**Kick-off: 5 kW servo motor with holding brake**

Machine-tool and handling customers need an AC servo motor for vertical and belt-driven axes. It needs a holding brake, so that a load stays up when power fails, and an absolute encoder, so that the axis needs no homing run.

**Output:** 5 kW at 2,000 rpm; 23.9 N m rated, 71.6 N m peak. Our 200 V class amplifier gives 28 A continuous and 84 A peak.

**Brake:** holds 43.1 N m without power. Its supply is 24 V DC, 2 A.

**Encoder:** at least 10,000 positions a turn. It counts turns on the amplifier's 3.6 V battery, and for one hour with the cable unplugged.

**Shaft loads:** 2,060 N radial at the middle of the shaft end or 980 N axial, not both in full. Belt customers run 1,400 N radial at 2,000 rpm and expect 20,000 h of bearing life (L10).

**Interfaces:**
- 176 mm square servo flange: four M12 on a 200 mm circle, pilot 114.3 mm, 3 mm high
- Plain 35 mm shaft, 75 mm usable, projecting 79 mm
- Existing cables, which fit MS3102 receptacles 24-10P (power), 10SL-4P (brake) and 20-29P (encoder), all on one side

**Room:** at most 285 mm behind the mounting face and 160 mm from shaft axis to socket top. Elsewhere it stays within the 176 mm square. Mass at most 32 kg.

**Environment:** 40 °C, coolant splash, no fan, IP65.

**Service:** encoder and brake can be exchanged with the rotor left in its bearings.

**Volume and cost:** 3,000 a year, at a works cost of 600 euros or less.

We have our own machining, winding and assembly. Within reach are the usual suppliers to a drives maker: sheet-metal and press shops, foundries of every kind, forges, moulders, extruders, sintering, gear cutting, grinding, springs, coatings and electronics.

---

**What the belt does to the front bearing**

The shaft end is given, so I start with what hangs on it. The 2,060 N acts 39.5 mm ahead of the mounting face. With bearing centres at 16 and 154 mm behind that face, the front bearing carries 2,060 × 193.5/138 = 2,890 N. A 6208 (40 × 80 × 18, about 29 kN dynamic) then lasts (29/2.89)³ million turns, about 8,400 h at 2,000 rpm. At the belt customers' 1,400 N it lasts about 27,000 h.

I can't go larger. The bearing is held by a steel retainer ring, drawn forward by four M6 on a 90 mm circle. Their clearance holes pass 1.7 mm outside the seat, and their 15 mm counterbores end 2 mm inside the edge of the pilot's face. The screws must come from the front, because the retainer is trapped between flange and rotor.

This also decides where the brake goes. In front of the bearing it would push the bearing back by about 45 mm, and life at 1,400 N would fall to some 14,000 h. So the order is flange, motor, rear bearing, brake, encoder.

The front bearing locates the shaft. An inward push goes through a circlip, the bearing and the retainer; an outward pull goes through the shaft collar into the flange. The rear 6206 floats against a wave washer, with an O-ring in its seat against creep. The C45 shaft sees about 18.5 MPa of bending at the front circlip groove (96 N m on 37.5 mm); a notch factor of 4 makes it 74, against some 250 that C45 endures.

**Torque from a 176 mm square**

The stator nearly fills the square: 165 mm outside, 107 mm bore, 105 mm long. A 90 mm bore would leave more room for copper, but at equal shear the stack grows to 105 × (107/90)² = 148 mm. The motor would then reach 299 mm behind the flange, over the limit of 285.

I choose twelve slots and eight poles. Separate teeth would wind more tightly, but twelve joints would have to keep a bore round with a running gap of 0.7 mm. One-piece stamped rings keep it round, and their 4.3 mm slot mouths admit a winding needle. Each tooth carries 52 turns of 1.2 mm wire, with four coils in parallel per phase. I estimate 0.86 N m/A hot: 24.1 N m at 28 A and 72.2 at 84 A. The voltage at 2,000 rpm is 0.86 × 209/√3 = 104 V between lines, before the winding's own drop under load. A coil has about 14.9 m of wire, so a phase has 0.074 Ω hot, and the copper loses 3 × 28² × 0.074 = 174 W at rated current.

Aramid slot liners and PPS end insulators stand class F's 155 °C; the winding's temperature is to be tested. The coil leads end in four flat copper rings in moulded trays, whose outer edges leave 2.6 mm of creepage between rings. The three phase rings are stamped, with a bent terminal; the flat star ring is laser-cut and needs no die.

The rotor has 24 surface magnets in three rows on a C45 core. Cogging repeats every 15°, so each row is turned 5° from the last. Two moulded combs set that skew. Glue and a glass band hold the magnets.

**A frame that grips the stack**

A steel frame would be stiff, but its section of about 5,700 mm² over 142 mm weighs 6.4 kg, against 2.2 kg in aluminium. That would add more than 4 kg to a motor that may weigh 32. Die-casting needs a large die, and 1° of draft over 142 mm costs 2.5 mm of wall where I have 4 mm at the thinnest. An extrusion has neither problem, and with the cost aim that settles it: 6063-T6, sawn, bored and tapped.

It is shrunk on at 200 °C with 0.25 mm of interference. At 100 °C about 0.10 mm is left, which still holds over 1,000 N m by friction. The grip ends near 150 °C.

The front flange has 18 mm ears beside 5 mm webs, so it is gravity die-cast in A356. Rear bracket, brake housing, socket block, encoder cover and encoder base are pressure die-cast in A380, drafted, and machined only at seats, sealing faces and holes.

**Holding without power**

Six springs press an armature on a friction disc, and the disc on a fixed plate. Each spring has 2.2 mm wire, five coils and a 9.8 mm mean diameter. Compressed by 6 mm it gives 304 N, so six give about 1,830 N. Two faces at 56 mm mean radius with friction 0.3 hold 2 × 0.3 × 1,830 × 0.056 = 61 N m. The 43.1 N m is held down to friction 0.21.

Three turned spacers, 14 mm long, set the gap: 14 − 7.8 (armature) − 6 (disc) = 0.2 mm. An adjustable gap would need threads and a setting step; I accept a fixed one. The steel plates are laser-cut and ground, the yoke is turned, and the disc is hot-pressed and broached to float on a hobbed hub.

The rear bearing sits in a bracket with two screws of its own. The brake housing bolts on behind with four long M8, so it comes off while the rotor stays in its bearings. One shared casting would save a seam but fail the service demand.

**Reading the angle behind a hot motor**

A code disc straight on the shaft would be cheapest. But at a 60 K rise the aluminium housing outgrows the shaft by about 0.15 mm over 221 mm, and the reading gap is only 0.3 mm. The floating rear bearing also has 0.02 mm of play, while one count on the 22 mm track is 0.0084 mm. So the encoder gets its own spindle in two preloaded 6800 bearings, driven through a cross-slotted coupling of phenolic laminate. Its slots are cut 0.025 mm under the tangs, against backlash.

For the cost aim we buy the glass disc and detector as a matched set and build the encoder round them ourselves. A track of 1,024 lines, each divided by 16, gives 16,384 positions. A sleeping controller and two magnetic latches count turns on 15 µA, backed by a 0.33 F capacitor; none of these parts is in the model yet.

**Leads and closing up**

The power socket can't sit on the frame: its solder cups reach 12 mm below its flange, and the wall over the stack is 5.5 mm. It stands on a block whose room holds the 5.5 mm² leads in a part turn, so the socket lifts about 20 mm for soldering. Brake and encoder sockets sit on their own housings. No cable crosses the turning joint.

O-rings seal the three spigots, and gaskets the block, the cover and the sockets. Bonded washers go under the retainer, yoke, cover, power-socket and encoder-socket screws. A lip seal runs on the shaft. Block and cover stand on bare feet, which earth them and limit gasket squeeze.

In order of assembly, the wound stator goes into the hot frame from the rear; then come the socket block, the rotor with its flange from the front, the rear bracket, the hub, the brake (lifted by 24 V so that its teeth engage), the encoder as a tested unit, the cover, and last the oil seal.

**Against the brief**

- Power and torque: to be tested. The estimate exceeds both torques by about 1% only. It ignores saturation, which must be worked out at 84 A; a shortfall needs a longer stack.
- Speed: not shown until the winding's drop is added to the 104 V, against 200 V; to be tested at peak load.
- Brake: met on paper, 61 N m at an assumed friction of 0.3; the lining's friction is to be tested. The coil draws 1.4 A of the 2 A.
- Brake release: to be tested. I estimate that the hot coil lifts across 0.42 mm, and wear with scatter can reach 0.40. That is too close: the coil needs more ampere-turns, for which 0.6 A is free.
- Encoder: met, 16,384 positions. An hour unplugged costs 15 µA × 3,600 s/0.33 F = 0.16 V, but the capacitor also leaks, and ages with heat. Both must be set against the controller's lowest voltage before the hour counts as met; if it falls short, the capacitor must grow.
- Shaft loads: met, one at a time; the 980 N puts 245 N on each retainer screw, clamped with some 2,500 N.
- Bearing life: met, 27,000 h at 1,400 N. At the full 2,060 N it is only 8,400 h.
- Interfaces: met. The pilot stands 3 mm high; its front 0.6 mm is stepped down to 109 mm, which leaves 2.4 mm, chamfer included, to centre at 114.3 mm.
- Room: met, 256 of 285 mm behind the face, 142 of 160 mm to the socket top, 176 mm square.
- Mass: met on paper, at most 29 of 32 kg.
- 40 °C without a fan, and IP65: to be tested. I expect up to 95 °C at the encoder board. Its backup capacitor is a 105 °C grade, but its JST PH plugs are rated for 85 °C only and must be changed.
- Service: met. The encoder's zero must be stored again after an exchange.
- Cost: not costed; this must be done against the 600 euros before release. The extruded frame, the laser-cut star ring and the encoder built in-house serve it.

design.py (build123d, millimetres) builds the pieces and their assembly, and ends with product, the parts list, where each made piece names the folder of its shop programs. Its other words: bodies: what moves as one, the first standing still; joins: how the copies of a body hold; joints: a tree, each at 0 in the pose drawn; after: joints that move first; stops: copies that meet at the end of a range; springs: their two ends; cables: drawn only; order: each copy with the way it comes from, and how far; show: about six seconds of the product at work; stands: false if it is held, hung or bolted down; mounted: what a wall, door or bench holds; part_of: the larger machine; in_place: wound, tied or threaded where it sits; yearly: how many are made in a year; spec: the ratings, loads, sizes and flows of such a product; drives: what moves each axis; tools: tool points with their payload; tolerances: datums, sizes and fits that matter, by piece. Part 1 of 3:

FILE: design.py
"""5 kW AC servo motor with holding brake and absolute encoder, 176 flange.

Pieces are drawn with z along the shaft, pointing rearward, and y toward the sockets.
A station (..._AT) is a distance behind the mounting face.
"""
import math

from build123d import *


# Castings
STOCK = 0.6  # on machined faces
FLANGE_STOCK = 1  # the flange is poured by gravity
DRAFT = 1
CORE_DRAFT = 2

# Front flange: holes, pilot and shaft end to the 176 servo flange (PCD 200, pilot 114.3, shaft 35)
FLANGE_W = 176
FLANGE_T = 18
FLANGE_CORNER_D = 230
FLANGE_DRAFT = 4  # its sides fall to the floors of the frame's grooves
EAR_R = 2
FRAME_AT = 20
MOUNT_PCD = 200
MOUNT_D = 13.5
PILOT_D = 114.3
PILOT_H = 3
PILOT_FACE_D = 109
PILOT_STEP = 0.6
BOLT_X, BOLT_Y = 46, 80
NOTCH_W = 19.5
NOTCH_DEPTH = 10
RETAINER_PCD = 90
RETAINER_BORE_D = 15
RETAINER_SCREW_AT = 5
SEAL_D, SEAL_W = 62, 7
SEAL_FIT = 0.25  # ISO 6194
SEAL_STOP_D = 56
FLANGE_WEB = 5
FLANGE_HUB_D = 92
FLANGE_RIB_W, FLANGE_RIB_H = 4, 14
BOSS_D, BOSS_FOOT_D, BOSS_FOOT_H = 14, 22, 10  # behind the retainer screws' counterbores
M3_CLEAR, M4_CLEAR, M5_CLEAR, M6_CLEAR, M8_CLEAR = 3.4, 4.5, 5.5, 6.6, 9
TAP_DRILL = {3: 2.5, 4: 3.3, 5: 4.2, 6: 5, 8: 6.8}

# Spigots with O-rings
SPIGOT_L = 5
SPIGOT_WALL = 3.2
SPIGOT_PLAY = 0.04
CORD = 1.5
GLAND_FROM, GLAND_W, GLAND_DEPTH = 1.5, 2.1, 1.15
LEAD_IN = 0.5

# Frame
BODY_W = 176
LOBE_W = 113
SCOOP_R = 16
EDGE_R = 1.5
FRAME_L = 142
GROOVE_X, GROOVE_PITCH, GROOVES = 33, 8, 3
GROOVE_W, GROOVE_DEPTH = 4, 1.5
FRAME_BORE = 165
FRONT_BORE = 162
M8_THREAD_L, M8_DRILL_L, M3_THREAD_L, M3_DRILL_L = 18, 24, 8, 10
WINDOW_W, WINDOW_L, WINDOW_AT, WINDOW_R = 27, 15, 148.5, 4.5
EARTH_X, EARTH_AT = 9, 106.5
EARTH_SPOT_D, SPOT_DEPTH = 9, 0.2  # spot faces for the earth lug and the block's feet, masked from the paint
LOCK_AT = (122, 132)  # two M5 that clock the stator while the frame cools onto it

# Rear bracket and brake housing
BRACKET_AT = FRAME_AT + FRAME_L
BRACKET_T = 10
BRACKET_PARTING = 7
BRACKET_WEB_FROM, BRACKET_WEB_TO = -1.5, 2
BRACKET_BOSS_D, BRACKET_BOSS_END, BRACKET_HOLE_D = 72, 5.5, 42
BRACKET_RIB_D = 104
BRACKET_LAND = 0.9  # between the spigot and the cored pockets
HOUSING_AT = BRACKET_AT + BRACKET_T
HOUSING_L = 44.5
HEAD_ROOM_R = 7.5
LOBE_WALL, POCKET_FROM, POCKET_FLOOR = 2.2, 20, 5.5
POCKET_TO = LOBE_W / 2 - LOBE_WALL
BOLT_BOSS_X, BOLT_BOSS_Y = BOLT_X - HEAD_ROOM_R, BOLT_Y - M8_CLEAR / 2 - LOBE_WALL  # from here out a lobe is a solid boss under its M8's head
BOLT_BOSS_L = 10  # in the brake housing; the bracket's bosses go right through
FRONT_NOTCH_L, REAR_NOTCH_L = 11, 9.5
PRY_X, PRY_W, PRY_L, PRY_DEPTH = -22, 8, 1.5, 3
REAR_PRY_L, REAR_PRY_DEPTH = 3, 2
HOUSING_WALL, HOUSING_PAD, HOUSING_PAD_D = 4, 7, 104
HOUSING_HOLE_D, YOKE_PILOT_L = 52, 3
BRAKE_PAD_W, BRAKE_PAD_L = 26.5, 28
ENCODER_AT = HOUSING_AT + HOUSING_L
MOTOR_L = 256

# Shaft and bearings
SHAFT_D, SHAFT_OUT, SHAFT_USABLE = 35, 79, 75
CENTRE_HOLE_D = 4
FRONT_BEARING = (40, 80, 18)  # 6208: bore, outside, width; the retainer screws pass 1.7 outside its seat
REAR_BEARING = (30, 62, 16)  # 6206
SMALL_BEARING = (10, 19, 5)  # 6800
FRONT_BEARING_AT, REAR_BEARING_AT = 7, 146
SEAT_FIT, SHRINK_FIT, HUB_PLAY, TRACK_PLAY = 0.01, 0.06, 0.02, 0.04  # all ground
COLLAR_D, CORE_BORE, REAR_SHOULDER_D, HUB_BORE = 50, 45, 38, 25
TAIL_D, TAIL_AT, STUB_D, STUB_AT, SHAFT_END = 20, 192.5, 14, 202, 207.5
TANG_W, TANG_L = 5, 4
KEY_W, KEY_H, KEY_L, KEYSEAT_DEPTH, KEYWAY_DEPTH = 8, 7, 18, 4, 3.3  # DIN 6885
CIRCLIPS = {10: (9.6, 1, 1.8), 25: (23.9, 1.2, 3), 30: (28.6, 1.5, 3.5), 40: (37.5, 1.75, 4.4)}  # DIN 471: groove, thickness, width
CIRCLIP_PLAY = 0.1
RETAINER_D, RETAINER_HOLE_D, RETAINER_T, RETAINER_RECESS = 104, 70, 7, 2
RETAINER_AT = FRONT_BEARING_AT + FRONT_BEARING[2] - RETAINER_RECESS
RETAINER_DRAW = 0.3  # the hub ends short of the retainer, which so always clamps the outer ring
FLANGE_HUB_END = RETAINER_AT - RETAINER_DRAW
REAR_WAVE = dict(d=61, bore=52, t=0.6, waves=4, room=2)  # 180 N of preload
FLOAT_PLAY = 0.02  # the rear bearing slides in its seat (G6), where an O-ring keeps it from creeping when hot

# Stator: 12 slots, 4 coils of 52 turns in parallel a phase, 0.86 N m/A at the shaft when hot
SLOTS = 12
SLOT_PITCH = 360 / SLOTS
STACK_AT, STACK_L, SHEET_T = 33, 105, 0.5  # stacked to height, within 0.3; the count of sheets is nominal
LAYERS = round(STACK_L / SHEET_T)
STACK_END = STACK_AT + STACK_L
STATOR_BORE = 107
STATOR_FIT = 0.25  # the frame is shrunk on at 200 C; 0.1 of the grip is left when frame and stack run at 100 C
TOOTH_W, TIP_W = 14, 24.6
TIP_X, NECK_X, YOKE_X = 54.2, 55.6, 72.7
SLOT_R = 0.6
LOCK_W, LOCK_DEPTH = 5.2, 3
PEG_X, PEG_D, PEG_L = 76.3, 3, 3
LINER_T, CUFF = 0.25, 2.5  # the liner stands out of the stack at both ends and laps the insulators: 2.75 of creepage to the iron
WIRE_D, ENAMEL, WIRE_PITCH, TURNS_A_LAYER, WIRE_LAYERS = 1.2, 0.03, 1.28, 13, 4
WIRE_X, WIRE_Y, CROSSOVER_RISE = 71.7, 8, 1.5
JOG_R, JOG_ANGLE, JOG_STRAIGHT, LEAD_TIP = 1.5, 75, 0.8, 1
JOG = 2 * JOG_R * (1 - math.cos(math.radians(JOG_ANGLE))) + JOG_STRAIGHT * math.sin(math.radians(JOG_ANGLE))
JOG_TOP = CUFF + 2 * JOG_R * math.sin(math.radians(JOG_ANGLE)) + JOG_STRAIGHT * math.cos(math.radians(JOG_ANGLE))
CAP_WALL, CAP_H, CAP_CHEEK_W, CAP_CHEEK_T, CAP_POST_W, CAP_FOOT_X = 1.5, 15.5, 22, 1.8, 10, 79
GUIDE_W, GUIDE_H, GUIDE_FLARE, LEAD_SLOT_W = 30, 5, 8, 1.3

CARRIER_D, CARRIER_H, CARRIER_WALL, CARRIER_FLOOR, CARRIER_SHELF = 164.6, 15.5, 1.2, 5.4, 2.2
CARRIER_DRAFT, CARRIER_NOTCH_W = 0.7, 23
TRAY_D, TRAY_BORE, TRAY_FLOOR, TRAY_LIP, TRAY_NOTCH_PLAY = 161.2, 153.2, 1, 1.2, 0.6
RING_D, RING_BORE, RING_T = 159.6, 155.8, 1.2
RING_Z = [CARRIER_FLOOR + k * (RING_T + TRAY_FLOOR) for k in range(4)]  # the star ring, then the three phases
FORK_W, FORK_REACH, FORK_LEAD_IN, FORK_MOUTH = 4.2, 1.1, 0.5, 1.1
TERMINAL_W, TERMINAL_H, TERMINAL_X, TERMINAL_R, TERMINAL_SLOT_W, TERMINAL_SLOT_L = 6.5, 7.5, 74.5, 1, 3, 3.2

# Rotor: 8 poles in 3 skewed rows
POLES, ROWS, SKEW = 8, 3, 5
CORE_D, CORE_RIM_D, CORE_RIM_L = 96, 98, 1
CORE_AT, CORE_L = STACK_AT - CORE_RIM_L, STACK_L + CORE_RIM_L
MAGNET_T, MAGNET_EDGE, MAGNET_ARC, GLUE_GAP = 4.4, 3, 38, 0.03
COMB_T, COMB_H, COMB_TOOTH_L, COMB_PLAY = 1, 1.8, 10, 0.05  # a comb between each two rows sets the magnets' pitch and skew
ROW_PITCH = (STACK_L + COMB_T) / ROWS
MAGNET_L = ROW_PITCH - COMB_T - 2 * GLUE_GAP
BAND_D = 105.6
BALANCE_PCD, BALANCE_D, BALANCE_DEPTH = 76, 6, 8

# Brake: 6 springs of 300 N, two faces at radius 56, friction 0.3: 61 N m; it holds the rated 43.1 down to friction 0.21
BRAKE_D, BRAKE_PCD = 154, 137
YOKE_L, YOKE_BORE = 25, 45
YOKE_AT = ENCODER_AT - HOUSING_PAD - YOKE_L
COIL_GROOVE_BORE, COIL_GROOVE_D, COIL_GROOVE_DEPTH, POTTING = 84, 116, 16.5, 1
AIR_GAP = 0.2  # when new; it grows as the linings wear
ARMATURE_T, ARMATURE_BORE = 7.8, 60
DISC_D, DISC_T, LINING_BORE, DISC_RELIEF, DISC_STOCK = 124, 6, 100, 0.5, 0.3
PLATE_T, PLATE_BORE, COUNTERSINK_D = 4.8, 88, 11.2
ARMATURE_AT = YOKE_AT - AIR_GAP - ARMATURE_T
DISC_AT = ARMATURE_AT - DISC_T
PLATE_AT = DISC_AT - PLATE_T
SPACER_D, SPACER_PLAY, SPACER_TURN = 10, 0.25, 30
SPACER_L = YOKE_AT - DISC_AT
SPRINGS, SPRING_D, SPRING_WIRE, SPRING_COILS, SPRING_L, SPRING_FREE, POCKET_D = 6, 12, 2.2, 5, 20, 26, 12.5
YOKE_THREAD_L, YOKE_DRILL_L = 13, 17
LEAD_HOLE_D, LEAD_HOLE_Z, SLEEVE_BORE = 6, 6, 4.4
HUB_AT, HUB_L, HUB_TEETH_L, HUB_NECK_D = 168.5, 20, 10, 42
HUB_PILOT_D, HUB_PILOT_END, HUB_CONE_END = 48.8, 11.5, 17  # cone and pilot centre the loose disc before its teeth meet the hub's
MODULE, TEETH, PRESSURE_ANGLE, BACKLASH = 2, 26, 20, 0.16

# Encoder
BASE_D, BASE_T, BASE_PILOT_L, BASE_PCD = 74.4, 4, 2, 62
BASE_SCREW_ANGLES = (90, 215, 325)  # uneven, so that the encoder goes on one way only
BASE_BOSS_D, BASE_SEAT_Z, BASE_HOLE_D, BASE_RECESS_D, BASE_RECESS_Z = 26, 2, 17, 20, 0
POST_PCD, POST_D = 64, 6.5
DOWEL_D, DOWEL_L, DOWEL_DEPTH, DOWEL_POST_D, DOWEL_PLAY, DOWEL_ANGLES = 2, 8, 5.5, 5.5, 0.05, (0, 240)
DOWEL_DRILL_D, DOWEL_DRILL_L = 1.9, 6.5
LAMP_D, LAMP_L, LAMP_FLANGE_D, LAMP_FLANGE_T, LAMP_TAB, LAMP_LEAD_PITCH = 4.7, 6, 5.5, 0.3, 1, 2.54  # JEDEC TO-46
TRACK_R, LAMP_BOSS_D, LAMP_GAP, LAMP_SEAT_D, LAMP_SEAT_DEPTH, LAMP_SLOT_W = 22, 9, 1, 5.9, 1, 2
LAMP_HOLE_D, LAMP_HOLE_L, LAMP_WAY_D, LAMP_WAY_Z = 4.2, 10.5, 4, 7.5
BUSH_L = 3
SPINDLE_AT, SPINDLE_STEP_D, SPINDLE_STEP_L, SPINDLE_TABLE_D, SPINDLE_TABLE_T = 211, 12, 1, 24, 2
SMALL_WAVE = dict(d=18.8, bore=15.8, t=0.2, waves=3, room=1)  # 15 N of preload, which pushes the outer rings apart
DISTANCE_D, DISTANCE_BORE, DISTANCE_L = 18.9, 16, 5
SMALL_BEARING_AT = ENCODER_AT + BASE_SEAT_Z
SMALL_BEARING_SPAN = SMALL_BEARING[2] + DISTANCE_L + SMALL_WAVE["room"]
GLASS_AT = SMALL_BEARING_AT + SMALL_BEARING_SPAN + SMALL_BEARING[2] + SPINDLE_STEP_L + SPINDLE_TABLE_T
GLASS_D, GLASS_T = 54, 1
DETECTOR_W, DETECTOR_H, RETICLE_W, RETICLE_T, READ_GAP = 5, 2.7, 4.4, 0.7, 0.3  # the fine track has 1,024 lines of 0.135, each divided by 16
TURN_MAGNET_D, TURN_MAGNET_L, TURN_POCKET_D = 6, 2, 6.2
LAMP_TOP = GLASS_AT - ENCODER_AT - LAMP_GAP - LAMP_L + LAMP_SEAT_DEPTH
COUPLING_D, COUPLING_END_PLAY, COUPLING_FIT, COUPLING_LEAD_IN = 16, 0.5, 0.025, 0.3
FLANK_BAND = 0.01  # each flank of the tangs and slots is held so close, which leaves the coupling tight when cold and hot
COUPLING_AT = SHAFT_END - TANG_L + COUPLING_END_PLAY
COUPLING_L = SPINDLE_AT + TANG_L - COUPLING_END_PLAY - COUPLING_AT
BOARD_D, BOARD_T, BOARD_FLAT, BOARD_HOLE_D, ACCESS_D = 72, 1.6, 27, 3.2, 6
BOARD_AT = GLASS_AT + GLASS_T + READ_GAP + DETECTOR_H
POST_H = BOARD_AT - ENCODER_AT
PLUG_Y, PLUG_PITCH, LAMP_PLUG_X = 16, 2, -32
BACKUP_W, BACKUP_L, BACKUP_H, BACKUP_PITCH = 15, 14, 9, 5  # the 105 C backup capacitor, which lies between board and cover
COVER_D, COVER_WALL, COVER_NECK_W, COVER_NECK_WALL = 80, 2.5, 41, 6
COVER_FLANGE_W, COVER_FLANGE_DIAGONAL, COVER_FLANGE_T, COVER_PCD = 87, 106, 5, 92

# Sockets, MS3102 (MIL-DTL-5015) box receptacles: flange, hole pitch, hole, thread, thread pitch, front length, rear barrel, station, top
POWER = dict(flange=44.45, holes=34.9, hole=3.7, thread=37.9, pitch=1.41, front=20, barrel=35, at=131.5, top=142)  # shell 24, 1-1/2-18 UNEF
BRAKE = dict(flange=25.4, holes=18.3, hole=3.2, thread=15.8, pitch=1.06, front=14, barrel=15.5, at=186, top=117)  # shell 10SL, 5/8-24 UNEF
SIGNAL = dict(flange=38.1, holes=29.4, hole=3.2, thread=31.6, pitch=1.41, front=19, barrel=28.5, at=236.5, top=81.5)  # shell 20, 1-1/4-18 UNEF
SOCKET_T, SOCKET_WALL, BARREL_L, BARREL_PLAY, CUP_L, PIN_RECESS = 3.2, 2.2, 8, 1, 4, 3
POWER_PIN_D, POWER_PIN_R, SMALL_PIN_D = 3.6, 9.4, 1.6
GASKET_T, GASKET_GAP = 1, 0.8
SEAL_T, FOOT_H, BLOCK_FOOT_D, COVER_FOOT_D, FOOT_PLAY = 1.5, 1.2, 6, 7, 0.3  # block and cover stand on faced, unpainted feet, which earth them and squeeze their gaskets by a fifth
FOOT_STOCK = 0.3
RIM_D, RIM_PLAY = 38.2, 0.2  # the power socket's flange bears on this faced, unpainted rim inside its gasket, which earths the shell and keeps the screws tight
LAND_W, GROMMET_WALL, GROMMET_L = 3.2, 1, 5.4
SEALING_WASHERS, WASHER_T = {3: (7.5, 3.6), 4: (7, 4.5), 6: (11, 6.7)}, 1  # bonded seals under the screws whose holes lead inside
BLOCK_W, BLOCK_FRONT, BLOCK_REAR, BLOCK_BOW, BLOCK_DRAFT, BLOCK_R = 46, 33, 26.5, 1.2, 1.5, 2
BLOCK_WALL, BLOCK_TOP, BLOCK_COLUMN_D, BLOCK_PEG_Y = 3, 4, 7, 27
COVER_AT = ENCODER_AT + FOOT_H


def seat_height(socket):
    """How far from the axis the face lies that carries a socket's gasket."""
    return socket["top"] - socket["front"] - SOCKET_T - GASKET_GAP


def lean(height, degrees):
    return height * math.tan(math.radians(degrees))


def spun(x, y, degrees):
    c, s = math.cos(math.radians(degrees)), math.sin(math.radians(degrees))
    return x * c - y * s, x * s + y * c


def pattern(x, y, count, start=0):
    return [spun(x, y, start + 360 * k / count) for k in range(count)]


def corners(socket):
    return pattern(socket["holes"] / 2, socket["holes"] / 2, 4)


BLOCK_H = seat_height(POWER) - BODY_W / 2 - FOOT_H
MOUNT_HOLES = pattern(MOUNT_PCD / 2, 0, 4, 45)
TIE_BOLTS = pattern(-BOLT_X, BOLT_Y, 4)
BRACKET_BOLTS = JACK_HOLES = pattern(BOLT_X, BOLT_Y, 2)
RETAINER_SCREWS = pattern(RETAINER_PCD / 2, 0, 4, 45)
YOKE_SCREWS = pattern(BRAKE_PCD / 2, 0, 4, 45)
SPACERS = pattern(BRAKE_PCD / 2, 0, 3, SPACER_TURN)
SPRING_POCKETS = pattern(BRAKE_PCD / 2, 0, SPRINGS)
BALANCE_HOLES = pattern(BALANCE_PCD / 2, 0, POLES)
BASE_SCREWS = [spun(BASE_PCD / 2, 0, a) for a in BASE_SCREW_ANGLES]
ACCESS_HOLES = BASE_SCREWS[1:]
DOWELS = [spun(POST_PCD / 2, 0, a) for a in DOWEL_ANGLES]
POSTS = pattern(POST_PCD / 2, 0, 3, 30)
COVER_SCREWS = pattern(COVER_PCD / 2, 0, 4, 45)
BLOCK_PEGS = [(side * POWER["holes"] / 2, BLOCK_PEG_Y) for side in (-1, 1)]
EARTH_POINT = (EARTH_X, POWER["at"] - EARTH_AT)
LOCK_SCREWS = [(0, POWER["at"] - station) for station in LOCK_AT]
TOOTH_ANGLES = [SLOT_PITCH * k for k in range(SLOTS)]
PHASE_LEAD = (WIRE_X + JOG, WIRE_Y)
STAR_LEAD = (WIRE_X + JOG, -WIRE_Y - WIRE_PITCH * (WIRE_LAYERS - 1))
LEAD_HEIGHTS = (RING_Z[-1] + RING_T + LEAD_TIP, RING_Z[0] + RING_T + LEAD_TIP)  # phase lead, star lead
POWER_PINS = [*pattern(POWER_PIN_R, 0, 6, 120)[::-1], (0, 0)]  # insert 24-10 seen from the plug: A to F clockwise from the key, G in the middle
BRAKE_PINS = [(-2.4, 0), (2.4, 0)]
SIGNAL_PINS = [*pattern(0, -9.6, 11), *pattern(0, -4.8, 5), (0, 0)]


# Sketches that several pieces use


def outline(points, plane=Plane.XY):
    """A closed outline through (u, v) or (u, v, corner radius)."""
    with BuildSketch(plane) as sketch:
        Polygon(*[p[:2] for p in points], align=None)
        for radius in sorted({p[2] for p in points if len(p) == 3}):
            fillet([v for v in sketch.vertices() if any(p[2:] == (radius,) and math.dist(p[:2], (v.X, v.Y)) < 1e-6 for p in points)], radius)
    return sketch.sketch


def half_section(points):
    """Half a lengthwise section through (radius, z) or (radius, z, corner radius), to revolve."""
    return outline(points, Plane.XZ)


def circles(places, d, z=0, plane=Plane.XY):
    with BuildSketch(plane.offset(z)) as sketch:
        with Locations(*places):
            Circle(d / 2)
    return sketch.sketch


def annulus(d, bore, z=0):
    with BuildSketch(Plane.XY.offset(z)) as sketch:
        Circle(d / 2)
        Circle(bore / 2, mode=Mode.SUBTRACT)
    return sketch.sketch


def top_plane(height, z):
    """A plane that looks up, as the sockets do; its y points to the front."""
    return Plane(origin=(0, height, z), x_dir=(1, 0, 0), z_dir=(0, 1, 0))


def body_corners(grooved=False):
    """The motor's cross-section: a square with its corners scooped out for the mounting bolts."""
    half, lobe = BODY_W / 2, LOBE_W / 2
    middles = sorted(side * (GROOVE_X + k * GROOVE_PITCH) for side in (-1, 1) for k in range(GROOVES)) if grooved else []
    side = [(half, -lobe, EDGE_R)]
    for y in middles:
        side += [(half, y - GROOVE_W / 2, 0.5), (half - GROOVE_DEPTH, y - GROOVE_W / 2, 0.5), (half - GROOVE_DEPTH, y + GROOVE_W / 2, 0.5), (half, y + GROOVE_W / 2, 0.5)]
    side += [(half, lobe, EDGE_R), (lobe, lobe, SCOOP_R)]
    return [(*spun(x, y, 90 * k), r) for k in range(4) for x, y, r in side]


def lobe_pocket(start, end, turn, wall=LOBE_WALL, top=BODY_W / 2 - LOBE_WALL):
    """A cored pocket between the bore and a flat, from the front face's stock; start and end are measured along the flat."""
    with BuildSketch(Plane.XY.offset(-STOCK).rotated((0, 0, turn))) as sketch:
        with Locations(((start + end) / 2, (top + LOBE_W / 2) / 2)):
            Rectangle(end - start, top - LOBE_W / 2)
        Circle(FRAME_BORE / 2 + wall, mode=Mode.SUBTRACT)
        fillet(sketch.vertices(), 1.2)
    return sketch.sketch


def gland(bore, z, way):
    """The O-ring groove of a spigot that starts at z and points along way."""
    r, a, b = bore / 2, z + way * GLAND_FROM, z + way * (GLAND_FROM + GLAND_W)
    return half_section([(r - GLAND_DEPTH, a), (r + 1, a), (r + 1, b), (r - GLAND_DEPTH, b)])


def involute(thickness, radii):
    """Half the angle of a hub tooth of that pitch thickness, at each radius."""
    pitch, alpha = MODULE * TEETH / 2, math.radians(PRESSURE_ANGLE)
    roll = lambda a: math.tan(a) - a
    return [(r, math.degrees(thickness / (2 * pitch) + roll(alpha) - roll(math.acos(min(pitch * math.cos(alpha) / r, 1))))) for r in radii]


# Housing


FLANGE_SPIGOT_R = (FRONT_BORE - SPIGOT_PLAY) / 2
FLANGE_FRONT = [(SEAL_D / 2 + LEAD_IN, -PILOT_H), (PILOT_FACE_D / 2, -PILOT_H), (PILOT_FACE_D / 2, PILOT_STEP - PILOT_H), (PILOT_D / 2 - 0.3, PILOT_STEP - PILOT_H),
                (PILOT_D / 2, PILOT_STEP + 0.3 - PILOT_H), (PILOT_D / 2, 0), (FLANGE_CORNER_D / 2 + 1, 0)]
FLANGE_SEAL_BORE = [(SEAL_D / 2 + LEAD_IN, -PILOT_H), (SEAL_D / 2, LEAD_IN - PILOT_H), (SEAL_D / 2, SEAL_W - PILOT_H), (SEAL_STOP_D / 2, SEAL_W - PILOT_H)]
FLANGE_BEARING_BORE = [
    (FRONT_BEARING[1] / 2 + LEAD_IN, FLANGE_HUB_END), (FRONT_BEARING[1] / 2, FLANGE_HUB_END - LEAD_IN), (FRONT_BEARING[1] / 2, FRONT_BEARING_AT),
    (RETAINER_HOLE_D / 2, FRONT_BEARING_AT), (RETAINER_HOLE_D / 2, FRONT_BEARING_AT - 0.5), (SEAL_STOP_D / 2, FRONT_BEARING_AT - 0.5), (SEAL_STOP_D / 2, SEAL_W - PILOT_H)]
FLANGE_SPIGOT = [(FLANGE_SPIGOT_R - LEAD_IN, FRAME_AT + SPIGOT_L), (FLANGE_SPIGOT_R, FRAME_AT + SPIGOT_L - LEAD_IN), (FLANGE_SPIGOT_R, FRAME_AT), (FLANGE_CORNER_D / 2 + 1, FRAME_AT)]


def flange_front_cores():
    """What the die's front half sinks into the flange: bolt notches and screw counterbores."""
    r = NOTCH_W / 2
    with BuildPart() as cores:
        for k in range(4):
            notch = [(-BOLT_X - r, BOLT_Y - r, r - 0.1), (-BOLT_X + r, BOLT_Y - r, r - 0.1), (-BOLT_X + r, FLANGE_W), (-BOLT_X - r, FLANGE_W)]
            extrude(outline(notch, Plane.XY.offset(-FLANGE_STOCK).rotated((0, 0, 90 * k))), NOTCH_DEPTH + FLANGE_STOCK, taper=CORE_DRAFT)
        extrude(circles(RETAINER_SCREWS, RETAINER_BORE_D, -PILOT_H - FLANGE_STOCK), RETAINER_SCREW_AT + PILOT_H + FLANGE_STOCK, taper=CORE_DRAFT)
    return cores.part


def flange_blank():
    """The flange as the die's rear half forms it."""
    rim, hub, top, hub_top = FRONT_BORE / 2 - SPIGOT_WALL, FLANGE_HUB_D / 2, FRAME_AT + SPIGOT_L, FLANGE_HUB_END + FLANGE_STOCK
    with BuildPart() as blank:
        with BuildSketch(Plane.XY.offset(-FLANGE_STOCK)):
            Rectangle(FLANGE_W, FLANGE_W)
            Circle(FLANGE_CORNER_D / 2, mode=Mode.INTERSECT)
        extrude(amount=FRAME_AT + 2 * FLANGE_STOCK, taper=FLANGE_DRAFT)
        for k in range(4):
            scoop = [(LOBE_W / 2, LOBE_W / 2, SCOOP_R), (FLANGE_W, LOBE_W / 2), (FLANGE_W, FLANGE_W), (LOBE_W / 2, FLANGE_W)]
            extrude(outline(scoop, Plane.XY.offset(FRAME_AT + FLANGE_STOCK).rotated((0, 0, 90 * k))), FLANGE_T - FRAME_AT - FLANGE_STOCK, taper=5, mode=Mode.SUBTRACT)
        fillet([e for e in blank.edges().filter_by_position(Axis.Z, FLANGE_T - 0.01, FLANGE_T + 0.01) if math.hypot(*tuple(e @ 0.5)[:2]) > MOUNT_PCD / 2 + MOUNT_D / 2], EAR_R)
        extrude(circles([(0, 0)], PILOT_D + 2.5 * FLANGE_STOCK, -FLANGE_STOCK), -PILOT_H, taper=CORE_DRAFT)
        extrude(circles([(0, 0)], FRONT_BORE + 2.5 * FLANGE_STOCK, FRAME_AT + FLANGE_STOCK), SPIGOT_L - FLANGE_STOCK, taper=CORE_DRAFT)
        # Ribbed pocket round the bearing hub
        revolve(half_section([(hub + 1, FLANGE_WEB, 2), (rim - 1, FLANGE_WEB, 2), (rim, top), (0, top), (0, hub_top), (hub, hub_top)]), Axis.Z, mode=Mode.SUBTRACT)
        for d, end in ((BOSS_D, hub_top), (BOSS_FOOT_D, BOSS_FOOT_H)):
            extrude(circles(RETAINER_SCREWS, d, FLANGE_WEB - 1), end - FLANGE_WEB + 1, taper=CORE_DRAFT)
        for k in range(8):
            rib = [(hub - 2, -FLANGE_RIB_W / 2), (rim + 2, -FLANGE_RIB_W / 2), (rim + 2, FLANGE_RIB_W / 2), (hub - 2, FLANGE_RIB_W / 2)]
            extrude(outline(rib, Plane.XY.offset(FLANGE_WEB - 1).rotated((0, 0, 45 * k))), FLANGE_RIB_H - FLANGE_WEB + 1, taper=3)
        seat, stop, floor = FRONT_BEARING[1] / 2 - FLANGE_STOCK, SEAL_STOP_D / 2 - FLANGE_STOCK, FRONT_BEARING_AT + FLANGE_STOCK
        revolve(half_section([(0, SEAL_W - PILOT_H - FLANGE_STOCK), (stop - 0.3, SEAL_W - PILOT_H - FLANGE_STOCK), (stop, floor), (seat - 0.5, floor, 1), (seat, hub_top), (0, hub_top)]), Axis.Z, mode=Mode.SUBTRACT)
        extrude(circles(MOUNT_HOLES, MOUNT_D - 2 * FLANGE_STOCK, FLANGE_T), -FLANGE_T - FLANGE_STOCK, taper=CORE_DRAFT, mode=Mode.SUBTRACT)
    return blank.part


def flange_casting():
    with BuildPart() as casting:
        add(flange_blank())
        add(flange_front_cores(), mode=Mode.SUBTRACT)
        extrude(circles([(0, 0)], SEAL_D - 2 * FLANGE_STOCK, -PILOT_H - FLANGE_STOCK), SEAL_W, taper=3, mode=Mode.SUBTRACT)
    return casting.part


def make_front_flange():
    out, back = FLANGE_CORNER_D / 2 + 1, FRAME_AT + SPIGOT_L + 1
    with BuildPart() as flange:
        add(flange_casting())
        revolve(half_section([(0, -PILOT_H - 2), (0, back), (FRONT_BORE / 2 - SPIGOT_WALL - 2, back), (FRONT_BORE / 2 - SPIGOT_WALL - 2, FLANGE_HUB_END), *FLANGE_BEARING_BORE,
                              *FLANGE_SEAL_BORE[-2:0:-1], *FLANGE_FRONT, (out, -PILOT_H - 2)]), Axis.Z, mode=Mode.SUBTRACT)
        revolve(half_section([(FLANGE_SPIGOT[0][0], back), *FLANGE_SPIGOT, (out, back)]), Axis.Z, mode=Mode.SUBTRACT)
        revolve(gland(FRONT_BORE, FRAME_AT, 1), Axis.Z, mode=Mode.SUBTRACT)
        for places, d in ((MOUNT_HOLES, MOUNT_D), (TIE_BOLTS, M8_CLEAR), (JACK_HOLES, 8), (RETAINER_SCREWS, M6_CLEAR)):
            extrude(circles(places, d), back, mode=Mode.SUBTRACT)
    return flange.part


FRAME_BORE_LINE = [(FRAME_BORE / 2 + LEAD_IN, FRAME_L), (FRAME_BORE / 2, FRAME_L - 1), (FRAME_BORE / 2, STACK_AT - FRAME_AT), (FRONT_BORE / 2, STACK_AT - FRAME_AT), (FRONT_BORE / 2, 1), (FRONT_BORE / 2 + LEAD_IN, 0)]
FRAME_PEG_DEPTH = 4


def make_frame():
    top = top_plane(BODY_W / 2, POWER["at"] - FRAME_AT)
    with BuildPart() as frame:
        extrude(outline(body_corners(grooved=True)), FRAME_L)
        revolve(half_section([(0, FRAME_L), *FRAME_BORE_LINE, (0, 0)]), Axis.Z, mode=Mode.SUBTRACT)
        extrude(circles(BRACKET_BOLTS, TAP_DRILL[8], FRAME_L), -M8_DRILL_L, mode=Mode.SUBTRACT)
        extrude(circles(TIE_BOLTS, TAP_DRILL[8]), FRAME_L, mode=Mode.SUBTRACT)
        extrude(circles(TIE_BOLTS, 8), M8_THREAD_L, mode=Mode.SUBTRACT)
        extrude(circles(TIE_BOLTS + BRACKET_BOLTS, 8, FRAME_L), -M8_THREAD_L, mode=Mode.SUBTRACT)
        # Under the socket block: lead window, four M3, two M5, two peg holes, the M4 earth point and the spot faces
        with BuildSketch(top):
            with Locations((0, POWER["at"] - WINDOW_AT)):
                RectangleRounded(WINDOW_W, WINDOW_L, WINDOW_R)
            with Locations(*corners(POWER)):
                Circle(3 / 2)
            with Locations(EARTH_POINT):
                Circle(4 / 2)
            with Locations(*LOCK_SCREWS):
                Circle(5 / 2)
        extrude(amount=-12, mode=Mode.SUBTRACT)
        extrude(circles(BLOCK_PEGS, PEG_D + 0.2, plane=top), -FRAME_PEG_DEPTH, mode=Mode.SUBTRACT)
        for places, d in (([EARTH_POINT], EARTH_SPOT_D), (corners(POWER), BLOCK_FOOT_D + FOOT_PLAY)):
            extrude(circles(places, d, plane=top), -SPOT_DEPTH, mode=Mode.SUBTRACT)
    return frame.part


SPIGOT_R = (FRAME_BORE - SPIGOT_PLAY) / 2
BRACKET_MOUTH = REAR_BEARING_AT - 1 - BRACKET_AT
BRACKET_FLOOR = REAR_BEARING_AT + REAR_BEARING[2] + REAR_WAVE["room"] - BRACKET_AT
BRACKET_FRONT = [(SPIGOT_R - LEAD_IN, -SPIGOT_L), (SPIGOT_R, LEAD_IN - SPIGOT_L), (SPIGOT_R, 0), (108, 0)]
BRACKET_BACK = [(r, BRACKET_T - z) for r, z in BRACKET_FRONT]
BRACKET_SEAT_R = (REAR_BEARING[1] + FLOAT_PLAY) / 2
CREEP_RING_Z = REAR_BEARING_AT + REAR_BEARING[2] / 2 - BRACKET_AT
BRACKET_BORE = [(BRACKET_SEAT_R + LEAD_IN, BRACKET_MOUTH), (BRACKET_SEAT_R, BRACKET_MOUTH + LEAD_IN), (BRACKET_SEAT_R, BRACKET_FLOOR), (BRACKET_HOLE_D / 2, BRACKET_FLOOR), (BRACKET_HOLE_D / 2, BRACKET_BOSS_END)]


def bracket_casting():
    rim, boss, seat, hole = FRAME_BORE / 2 - SPIGOT_WALL, BRACKET_BOSS_D / 2, REAR_BEARING[1] / 2 - STOCK, BRACKET_HOLE_D / 2 - STOCK
    parting = outline(body_corners(), Plane.XY.offset(BRACKET_PARTING))
    with BuildPart() as casting:
        extrude(parting, BRACKET_T + STOCK - BRACKET_PARTING, taper=CORE_DRAFT)
        extrude(parting, -BRACKET_PARTING - STOCK, taper=CORE_DRAFT)
        extrude(circles([(0, 0)], FRAME_BORE + 2.5 * STOCK, -STOCK), STOCK - SPIGOT_L, taper=CORE_DRAFT)
        extrude(circles([(0, 0)], FRAME_BORE + 2.5 * STOCK, BRACKET_T + STOCK), SPIGOT_L - STOCK, taper=CORE_DRAFT)
        # Cored lobes and bolt holes, web, bearing boss and ribs
        pockets = [lobe_pocket(-BOLT_BOSS_X, POCKET_TO if k % 2 else BOLT_BOSS_X, 90 * k, BRACKET_LAND) for k in range(4)]
        pockets += [lobe_pocket(-POCKET_TO, -BOLT_BOSS_X, 90 * k, BRACKET_LAND, BOLT_BOSS_Y) for k in range(4)]
        pockets += [lobe_pocket(BOLT_BOSS_X, POCKET_TO, 180 * k, BRACKET_LAND, BOLT_BOSS_Y) for k in range(2)]
        for pocket in pockets:
            extrude(pocket, BRACKET_T - POCKET_FLOOR + STOCK, taper=5, mode=Mode.SUBTRACT)
        extrude(circles(TIE_BOLTS + BRACKET_BOLTS, M8_CLEAR - STOCK, -STOCK), BRACKET_PARTING, taper=4, mode=Mode.SUBTRACT)
        revolve(half_section([(0, -SPIGOT_L), (rim, -SPIGOT_L), (rim - 0.2, BRACKET_WEB_FROM, 1.5), (0, BRACKET_WEB_FROM)]), Axis.Z, mode=Mode.SUBTRACT)
        revolve(half_section([(0, BRACKET_BOSS_END), (boss - 0.3, BRACKET_BOSS_END, 1.5), (boss, BRACKET_WEB_TO, 1.5), (rim - 0.5, BRACKET_WEB_TO, 1), (rim, BRACKET_T + SPIGOT_L), (0, BRACKET_T + SPIGOT_L)]), Axis.Z, mode=Mode.SUBTRACT)
        extrude(circles([(0, 0)], BRACKET_BOSS_D + 1), BRACKET_MOUTH, taper=CORE_DRAFT)
        for k in range(6):
            rib = [(boss - 3, -2), (BRACKET_RIB_D / 2, -2, 1.5), (BRACKET_RIB_D / 2, 2, 1.5), (boss - 3, 2)]
            extrude(outline(rib, Plane.XY.rotated((0, 0, 60 * k))), -10, taper=3)
        revolve(half_section([(0, BRACKET_MOUTH), (seat, BRACKET_MOUTH), (seat - 0.6, BRACKET_FLOOR - STOCK, 1), (hole, BRACKET_FLOOR - STOCK), (hole - 0.3, BRACKET_BOSS_END), (0, BRACKET_BOSS_END)]), Axis.Z, mode=Mode.SUBTRACT)
    return casting.part


def make_rear_bracket():
    with BuildPart() as bracket:
        add(bracket_casting())
        for line, way in ((BRACKET_FRONT, -1), (BRACKET_BACK, 1)):
            beyond = line[0][1] + way
            revolve(half_section([(line[0][0], beyond), *line, (line[-1][0], beyond)]), Axis.Z, mode=Mode.SUBTRACT)
            revolve(gland(FRAME_BORE, line[-1][1], way), Axis.Z, mode=Mode.SUBTRACT)
        revolve(half_section([(0, BRACKET_MOUTH), *BRACKET_BORE, (0, BRACKET_BOSS_END)]), Axis.Z, mode=Mode.SUBTRACT)
        extrude(circles([(0, 0)], 2 * (BRACKET_SEAT_R + GLAND_DEPTH), CREEP_RING_Z), GLAND_W / 2, both=True, mode=Mode.SUBTRACT)  # O-ring groove
        extrude(circles(TIE_BOLTS + BRACKET_BOLTS, M8_CLEAR), BRACKET_T, mode=Mode.SUBTRACT)
    return bracket.part


HOUSING_FLOOR = HOUSING_L - HOUSING_PAD
HOUSING_BORE = [(FRAME_BORE / 2 + LEAD_IN, 0), (FRAME_BORE / 2, 1), (FRAME_BORE / 2, SPIGOT_L + 1), (FRAME_BORE / 2 - 2, SPIGOT_L + 3)]
HOUSING_SEAT = [(BRAKE_D / 2 + 0.5, HOUSING_FLOOR - 3), (BRAKE_D / 2 + 0.5, HOUSING_FLOOR), (HOUSING_HOLE_D / 2 + LEAD_IN, HOUSING_FLOOR), (HOUSING_HOLE_D / 2, HOUSING_FLOOR + LEAD_IN)]


def head_notch(x, y, z, turn):
    """Room for a bolt's head, open to the flat and to the scoop."""
    r, side = HEAD_ROOM_R, math.copysign(1, x)
    notch = [(x - side * r, y - r, r - 0.1), (x + side * 20, y - r), (x + side * 20, y + 20), (x - side * r, y + 20)]
    return outline(notch, Plane.XY.offset(z).rotated((0, 0, turn)))


def pry_slot(z, depth):
    with BuildSketch(Plane.XY.offset(z)) as sketch:
        with Locations((PRY_X, BODY_W / 2)):
            RectangleRounded(PRY_W, 2 * depth, 1)
    return sketch.sketch


def housing_blank():
    """The brake housing as the die's rear half forms it."""
    with BuildPart() as blank:
        extrude(outline(body_corners(), Plane.XY.offset(-STOCK)), HOUSING_L + 2 * STOCK, taper=DRAFT)
        # Pad for the brake socket
        top = seat_height(BRAKE) + 2 * STOCK
        pad = [(-BRAKE_PAD_W / 2, BOLT_Y), (BRAKE_PAD_W / 2, BOLT_Y), (BRAKE_PAD_W / 2, top, 1.5), (-BRAKE_PAD_W / 2, top, 1.5)]
        extrude(outline(pad, Plane.XY.offset(-STOCK)), BRAKE_PAD_L + STOCK, taper=DRAFT)
        for k in range(4):
            extrude(head_notch(-BOLT_X, BOLT_Y, HOUSING_L + STOCK, 90 * k), -REAR_NOTCH_L - STOCK, taper=CORE_DRAFT, mode=Mode.SUBTRACT)
        extrude(pry_slot(HOUSING_L + STOCK, REAR_PRY_DEPTH), -REAR_PRY_L - STOCK, taper=5, mode=Mode.SUBTRACT)
    return blank.part


def socket_pin():
    """The side core for the brake socket's hole."""
    top = seat_height(BRAKE) + 3 * STOCK
    with BuildPart() as core:
        extrude(circles([(0, 0)], BRAKE["barrel"] + BARREL_PLAY - STOCK, plane=top_plane(top, BRAKE["at"] - HOUSING_AT)), FRAME_BORE / 2 - 3 - top, taper=DRAFT)
    return core.part


def housing_casting():
    bore, floor, pad, hole = FRAME_BORE / 2 - STOCK, HOUSING_L - HOUSING_WALL, HOUSING_FLOOR - STOCK, HOUSING_HOLE_D / 2 - STOCK
    head = HOUSING_L - REAR_NOTCH_L
    with BuildPart() as casting:
        add(housing_blank())
        # Brake chamber with the yoke's pad and bosses
        revolve(half_section([(0, -STOCK), (bore, -STOCK), (bore - 0.85, floor, 1), (HOUSING_PAD_D / 2 + 0.5, floor, 1.5), (HOUSING_PAD_D / 2, pad, 1),
                              (hole, pad), (hole - 0.3, HOUSING_L + STOCK), (0, HOUSING_L + STOCK)]), Axis.Z, mode=Mode.SUBTRACT)
        extrude(circles(YOKE_SCREWS, 15, floor), pad - floor, taper=5)
        # Cored lobes, bolt holes and socket hole
        add(socket_pin(), mode=Mode.SUBTRACT)
        for k in range(4):
            for start, end, depth in ((POCKET_FROM, POCKET_TO, floor), (LOBE_WALL - BOLT_BOSS_X, -POCKET_FROM, floor), (-POCKET_TO, -POCKET_FROM - 8, head - BOLT_BOSS_L)):
                extrude(lobe_pocket(start, end, 90 * k), depth + STOCK, taper=1.2, mode=Mode.SUBTRACT)
            extrude(lobe_pocket(-POCKET_TO, -BOLT_BOSS_X, 90 * k, top=BOLT_BOSS_Y), head - POCKET_FLOOR + STOCK, taper=1.2, mode=Mode.SUBTRACT)
        extrude(circles(TIE_BOLTS, M8_CLEAR, head), -BOLT_BOSS_L - 0.1, taper=-CORE_DRAFT, mode=Mode.SUBTRACT)
        for k in range(2):
            extrude(head_notch(BOLT_X, BOLT_Y, -STOCK, 180 * k), FRONT_NOTCH_L + STOCK, taper=CORE_DRAFT, mode=Mode.SUBTRACT)
        extrude(pry_slot(-STOCK, PRY_DEPTH), PRY_L + STOCK, taper=5, mode=Mode.SUBTRACT)
    return casting.part


def make_brake_housing():
    pad = top_plane(seat_height(BRAKE), BRAKE["at"] - HOUSING_AT)
    with BuildPart() as housing:
        add(housing_casting())
        revolve(half_section([(0, -1), (110, -1), (110, 0), *HOUSING_BORE, (0, HOUSING_BORE[-1][1])]), Axis.Z, mode=Mode.SUBTRACT)
        revolve(half_section([(0, HOUSING_SEAT[0][1]), *HOUSING_SEAT, (HOUSING_HOLE_D / 2, HOUSING_L - LEAD_IN), (HOUSING_HOLE_D / 2 + LEAD_IN, HOUSING_L),
                              (110, HOUSING_L), (110, HOUSING_L + 1), (0, HOUSING_L + 1)]), Axis.Z, mode=Mode.SUBTRACT)
        for places, d in ((YOKE_SCREWS, M6_CLEAR), (COVER_SCREWS, 4), (BASE_SCREWS, 3)):
            extrude(circles(places, d, HOUSING_FLOOR), HOUSING_PAD, mode=Mode.SUBTRACT)
        # Seat of the brake socket
        with BuildSketch(pad):
            Rectangle(2 * BRAKE_PAD_W, 2 * BRAKE_PAD_L)
        extrude(amount=3, mode=Mode.SUBTRACT)
        extrude(circles([(0, 0)], BRAKE["barrel"] + BARREL_PLAY, plane=pad), -22, mode=Mode.SUBTRACT)
        for d, depth in ((3, M3_THREAD_L), (TAP_DRILL[3], M3_DRILL_L)):
            extrude(circles(corners(BRAKE), d, plane=pad), -depth, mode=Mode.SUBTRACT)
    return housing.part


BLOCK_FOOT_H = FOOT_H + SPOT_DEPTH


def block_outline(inset=0):
    half, front, rear = BLOCK_W / 2 - inset, BLOCK_FRONT - inset, BLOCK_REAR - inset
    with BuildSketch() as sketch:
        with BuildLine():
            Polyline((-half, front), (-half, -rear), (half, -rear), (half, front))
            ThreePointArc((half, front), (0, front + BLOCK_BOW), (-half, front))
        make_face()
        fillet(sketch.vertices(), BLOCK_R)
    return sketch.sketch


def block_mouth():
    """The cored hole for the socket's barrel."""
    with BuildPart() as core:
        extrude(circles([(0, 0)], POWER["barrel"] + BARREL_PLAY, BLOCK_H + GASKET_GAP + FOOT_STOCK), -BLOCK_TOP - BARREL_L / 2, taper=3)
    return core.part


def block_casting():
    inside = BLOCK_H - BLOCK_TOP
    with BuildPart() as casting:
        extrude(block_outline(), BLOCK_H, taper=BLOCK_DRAFT)
        fillet(casting.faces().sort_by(Axis.Z)[-1].edges(), 0.8)
        # Terminal room with four screw columns on their feet, and two locating pegs
        half, column = BLOCK_W / 2 - BLOCK_WALL, POWER["holes"] / 2
        wall, r = column - BLOCK_COLUMN_D / 2, 1.5
        side = [(wall, BLOCK_WALL - BLOCK_REAR, r), (wall, BLOCK_COLUMN_D / 2 - column, r), (half, BLOCK_COLUMN_D / 2 - column, r), (half, column - BLOCK_COLUMN_D / 2, r),
                (wall, column - BLOCK_COLUMN_D / 2, r), (wall, BLOCK_FRONT - BLOCK_WALL, r)]
        extrude(outline(side + [(-x, y, r) for x, y, r in side[::-1]]), inside, taper=BLOCK_DRAFT, mode=Mode.SUBTRACT)
        extrude(circles([(0, 0)], RIM_D, BLOCK_H), GASKET_GAP + FOOT_STOCK, taper=CORE_DRAFT)
        add(block_mouth(), mode=Mode.SUBTRACT)
        extrude(circles(corners(POWER), BLOCK_FOOT_D), -BLOCK_FOOT_H - FOOT_STOCK, taper=CORE_DRAFT)
        extrude(circles(BLOCK_PEGS, PEG_D), -PEG_L - FOOT_H, taper=CORE_DRAFT)
    return casting.part


def make_socket_block():
    with BuildPart() as block:
        add(block_casting())
        extrude(circles([(0, 0)], BLOCK_W, BLOCK_H + GASKET_GAP), 1, mode=Mode.SUBTRACT)
        extrude(circles(corners(POWER), BLOCK_FOOT_D, -BLOCK_FOOT_H), -1, mode=Mode.SUBTRACT)
        extrude(circles(corners(POWER), M3_CLEAR, BLOCK_H), -BLOCK_H - BLOCK_FOOT_H, mode=Mode.SUBTRACT)
    return block.part

def make_block_gasket():
    """Its collar lines the frame's lead window as a grommet."""
    window = POWER["at"] - WINDOW_AT
    front, rear = BLOCK_FRONT - LAND_W, window + WINDOW_L / 2 + LAND_W - GROMMET_WALL
    with BuildPart() as gasket:
        with BuildSketch():
            add(block_outline())
            with Locations((0, (front + rear) / 2)):
                RectangleRounded(BLOCK_W - 2 * LAND_W, front - rear, BLOCK_R, mode=Mode.SUBTRACT)
            with Locations(*corners(POWER)):
                Circle((BLOCK_FOOT_D + FOOT_PLAY) / 2, mode=Mode.SUBTRACT)
        extrude(amount=SEAL_T)
        for inset, mode in ((0, Mode.ADD), (GROMMET_WALL, Mode.SUBTRACT)):
            with BuildSketch(Plane.XY.offset(SEAL_T)):
                with Locations((0, window)):
                    RectangleRounded(WINDOW_W - 2 * inset, WINDOW_L - 2 * inset, WINDOW_R - inset)
            extrude(amount=-SEAL_T - GROMMET_L, mode=mode)
    return gasket.part


def keyhole(d, neck_w, neck_top, radius):
    """A circle with the neck that rises to the encoder socket."""
    with BuildSketch() as sketch:
        Circle(d / 2)
        Rectangle(neck_w, neck_top, align=(Align.CENTER, Align.MIN))
        fillet([v for v in sketch.vertices() if v.Y > 1], radius)
    return sketch.sketch


def cover_flange():
    half, cut = COVER_FLANGE_W / 2, COVER_FLANGE_DIAGONAL / math.sqrt(2) - COVER_FLANGE_W / 2
    return outline([(*spun(x, y, 90 * k), 3) for k in range(4) for x, y in ((half, cut), (cut, half))])


COVER_L = MOTOR_L - COVER_AT


def cover_room():
    with BuildPart() as core:
        extrude(keyhole(COVER_D - 2 * COVER_WALL, COVER_NECK_W - 2 * COVER_WALL, seat_height(SIGNAL) - COVER_NECK_WALL + 1, 2), COVER_L - COVER_WALL, taper=1.5)
        fillet(core.faces().sort_by(Axis.Z)[-1].edges(), 0.8)
    return core.part


def cover_casting():
    with BuildPart() as casting:
        extrude(keyhole(COVER_D, COVER_NECK_W, seat_height(SIGNAL) + 2 * STOCK, 2), COVER_L, taper=DRAFT)
        fillet(casting.faces().sort_by(Axis.Z)[-1].edges(), 1)
        extrude(cover_flange(), COVER_FLANGE_T, taper=CORE_DRAFT)
        extrude(circles(COVER_SCREWS, COVER_FOOT_D), -FOOT_H - FOOT_STOCK, taper=CORE_DRAFT)
        add(cover_room(), mode=Mode.SUBTRACT)
    return casting.part


def make_encoder_cover():
    pad = top_plane(seat_height(SIGNAL), SIGNAL["at"] - COVER_AT)
    with BuildPart() as cover:
        add(cover_casting())
        extrude(circles(COVER_SCREWS, COVER_FOOT_D, -FOOT_H), -1, mode=Mode.SUBTRACT)
        extrude(circles(COVER_SCREWS, M4_CLEAR, -FOOT_H), FOOT_H + COVER_FLANGE_T, mode=Mode.SUBTRACT)
        with BuildSketch(pad):
            Rectangle(2 * COVER_NECK_W, 2 * COVER_L)
        extrude(amount=3, mode=Mode.SUBTRACT)
        with BuildSketch(pad):
            Circle((SIGNAL["barrel"] + BARREL_PLAY) / 2)
            with Locations(*corners(SIGNAL)):
                Circle(3 / 2)
        extrude(amount=-COVER_NECK_WALL - 2, mode=Mode.SUBTRACT)
    return cover.part


def make_cover_gasket():
    top, inside, hole = seat_height(SIGNAL), COVER_D - 2 * COVER_WALL, (COVER_FOOT_D + FOOT_PLAY) / 2
    with BuildPart() as gasket:
        with BuildSketch():
            add(keyhole(inside + 2 * LAND_W, COVER_NECK_W, top, 2))
            with Locations(*COVER_SCREWS):
                Circle(hole + LAND_W)
                Circle(hole, mode=Mode.SUBTRACT)
            add(keyhole(inside, COVER_NECK_W - 2 * LAND_W, top - LAND_W, 2), mode=Mode.SUBTRACT)
        extrude(amount=SEAL_T)
    return gasket.part


RETAINER_OUTSIDE = [(RETAINER_D / 2 - LEAD_IN, 0), (RETAINER_D / 2, LEAD_IN), (RETAINER_D / 2, RETAINER_T)]
RETAINER_INSIDE = [(FRONT_BEARING[1] / 2 + 0.4, 0), (FRONT_BEARING[1] / 2 + 0.1, 0.3), (FRONT_BEARING[1] / 2 + 0.1, RETAINER_RECESS), (RETAINER_HOLE_D / 2, RETAINER_RECESS), (RETAINER_HOLE_D / 2, RETAINER_T)]


def make_bearing_retainer():
    with BuildPart() as retainer:
        revolve(half_section(RETAINER_OUTSIDE + RETAINER_INSIDE[::-1]), Axis.Z)
        extrude(circles(RETAINER_SCREWS, 6), RETAINER_T, mode=Mode.SUBTRACT)
    return retainer.part


# Rotor


def journal(d, start, end, chamfer=LEAD_IN):
    """One step of a shaft, with its lead-in at start."""
    return [(d / 2 - chamfer, start), (d / 2, start + math.copysign(chamfer, end - start)), (d / 2, end)]


def circlip_groove(d, z):
    root, t, _ = CIRCLIPS[d]
    return half_section([(root / 2, z), (d, z), (d, z + t + CIRCLIP_PLAY), (root / 2, z + t + CIRCLIP_PLAY)])


SHOULDER_AT = SHAFT_USABLE - SHAFT_OUT
COLLAR_AT = FRONT_BEARING_AT + FRONT_BEARING[2]
SHAFT_CLIPS = [(FRONT_BEARING[0], FRONT_BEARING_AT - CIRCLIPS[FRONT_BEARING[0]][1] - CIRCLIP_PLAY), (REAR_BEARING[0], REAR_BEARING_AT + REAR_BEARING[2]), (HUB_BORE, HUB_AT + HUB_L)]
SHAFT_FRONT = [
    *journal(SHAFT_D, -SHAFT_OUT, SHOULDER_AT, 1), *journal(FRONT_BEARING[0] - TRACK_PLAY, SHOULDER_AT, FRONT_BEARING_AT - 1.5, 0.8),
    ((FRONT_BEARING[0] + SEAT_FIT) / 2, FRONT_BEARING_AT - 1), ((FRONT_BEARING[0] + SEAT_FIT) / 2, COLLAR_AT), *journal(COLLAR_D, COLLAR_AT, CORE_AT)]
SHAFT_REAR = [
    *journal(STUB_D, SHAFT_END, STUB_AT), *journal(TAIL_D, STUB_AT, TAIL_AT), *journal(HUB_BORE - HUB_PLAY, TAIL_AT, HUB_AT),
    *journal(REAR_BEARING[0] + SEAT_FIT, HUB_AT, REAR_BEARING_AT, 0.3), *journal(REAR_SHOULDER_D, REAR_BEARING_AT, STACK_END), *journal(CORE_BORE + SHRINK_FIT, STACK_END, CORE_AT, 1)]
REAR_CENTRE_D = 3


def tang_flats(z, along_x):
    """What is milled off a shaft's end to leave its tang."""
    with BuildSketch(Plane.XY.offset(z)) as sketch:
        with PolarLocations(TANG_W / 2 + STUB_D / 2, 2, 90 if along_x else 0):
            Rectangle(STUB_D, 2 * STUB_D)
    return sketch.sketch


def make_shaft():
    cone = lambda d: d / 2 / math.tan(math.radians(30))
    with BuildPart() as shaft:
        revolve(half_section([(0, cone(CENTRE_HOLE_D) - SHAFT_OUT), (CENTRE_HOLE_D / 2, -SHAFT_OUT), *SHAFT_FRONT, *SHAFT_REAR[::-1], (REAR_CENTRE_D / 2, SHAFT_END), (0, SHAFT_END - cone(REAR_CENTRE_D))]), Axis.Z)
        # Circlip grooves, the hub's keyseat and the encoder's tang
        for d, z in SHAFT_CLIPS:
            revolve(circlip_groove(d, z), Axis.Z, mode=Mode.SUBTRACT)
        with BuildSketch(top_plane(HUB_BORE / 2 - KEYSEAT_DEPTH, HUB_AT + HUB_L / 2)):
            SlotOverall(KEY_L, KEY_W, rotation=90)
        extrude(amount=KEY_H, mode=Mode.SUBTRACT)
        extrude(tang_flats(SHAFT_END, along_x=True), -TANG_L, mode=Mode.SUBTRACT)
    return shaft.part


def sleeve_section(d, bore, length, chamfer=LEAD_IN):
    r, b, c = d / 2, bore / 2, chamfer
    return half_section([(b + c, 0), (r - c, 0), (r, c), (r, length - c), (r - c, length), (b + c, length), (b, length - c), (b, c)])


CORE_OUTSIDE = [*journal(CORE_D, CORE_L, CORE_RIM_L), (CORE_RIM_D / 2, CORE_RIM_L), (CORE_RIM_D / 2, 0)]


def make_rotor_core():
    """Its rim is the stop for the first row of magnets."""
    b, c = CORE_BORE / 2, LEAD_IN
    with BuildPart() as core:
        revolve(half_section([(b + c, 0), (b, c), (b, CORE_L - c), (b + c, CORE_L), *CORE_OUTSIDE]), Axis.Z)
        extrude(circles(BALANCE_HOLES, BALANCE_D), BALANCE_DEPTH, mode=Mode.SUBTRACT)
        extrude(circles(BALANCE_HOLES, BALANCE_D, CORE_L), -BALANCE_DEPTH, mode=Mode.SUBTRACT)
    return core.part


def make_magnet():
    seat, half = CORE_D / 2 + GLUE_GAP, MAGNET_ARC / 2
    with BuildPart() as magnet:
        with BuildSketch():
            with BuildLine():
                back = ThreePointArc(spun(seat, 0, -half), (seat, 0), spun(seat, 0, half))
                crown = ThreePointArc(spun(seat + MAGNET_EDGE, 0, -half), (CORE_D / 2 + MAGNET_T, 0), spun(seat + MAGNET_EDGE, 0, half))
                Line(back @ 0, crown @ 0)
                Line(back @ 1, crown @ 1)
            make_face()
        extrude(amount=MAGNET_L)
    return magnet.part


def make_magnet_comb():
    """A ring with a tooth between each two magnets of the rows before and behind it, the two sets turned by the skew."""
    inner, outer = CORE_D / 2 + COMB_PLAY, CORE_D / 2 + COMB_PLAY + COMB_H
    half = (360 / POLES - MAGNET_ARC) / 2 - math.degrees(COMB_PLAY / inner)
    tooth = [spun(r, 0, a) for r, a in ((inner + 0.15, -half), (outer - 0.1, -half), (outer - 0.1, half), (inner + 0.15, half))]
    with BuildPart() as comb:
        extrude(annulus(2 * outer, 2 * inner), COMB_T)
        for z, way in ((0, -1), (COMB_T, 1)):
            for k in range(POLES):
                extrude(outline(tooth, Plane.XY.offset(z).rotated((0, 0, 360 * (k + 0.5) / POLES + way * SKEW / 2))), way * COMB_TOOTH_L, taper=DRAFT)
    return comb.part


def make_tube(d, bore, length):
    with BuildPart() as tube:
        extrude(annulus(d, bore), length)
    return tube.part


def make_magnet_band():
    return make_tube(BAND_D, CORE_D + 2 * MAGNET_T, STACK_L)


def make_balance_putty():
    with BuildPart() as putty:
        extrude(circles([(0, 0)], BALANCE_D - 2 * GLUE_GAP), BALANCE_DEPTH)
    return putty.part


# Stator


def slot_wall(tip_w):
    """A slot's wall from one tooth's tip round to the next one's; the slot lies along x."""
    x = NECK_X + (TIP_X - NECK_X) * (tip_w - TOOTH_W) / (TIP_W - TOOTH_W)
    side = [spun(*p, -SLOT_PITCH / 2) for p in ((x, tip_w / 2), (NECK_X, TOOTH_W / 2), (YOKE_X, TOOTH_W / 2))]
    return [*side, (YOKE_X / math.cos(math.radians(SLOT_PITCH / 2)), 0), *[(u, -v) for u, v in side[::-1]]]


def slot_corners():
    first, *middle, last = slot_wall(TIP_W)
    mouth = STATOR_BORE / 2 - 2
    return [(mouth, first[1]), first, *[(*p, SLOT_R) for p in middle], last, (mouth, last[1])]
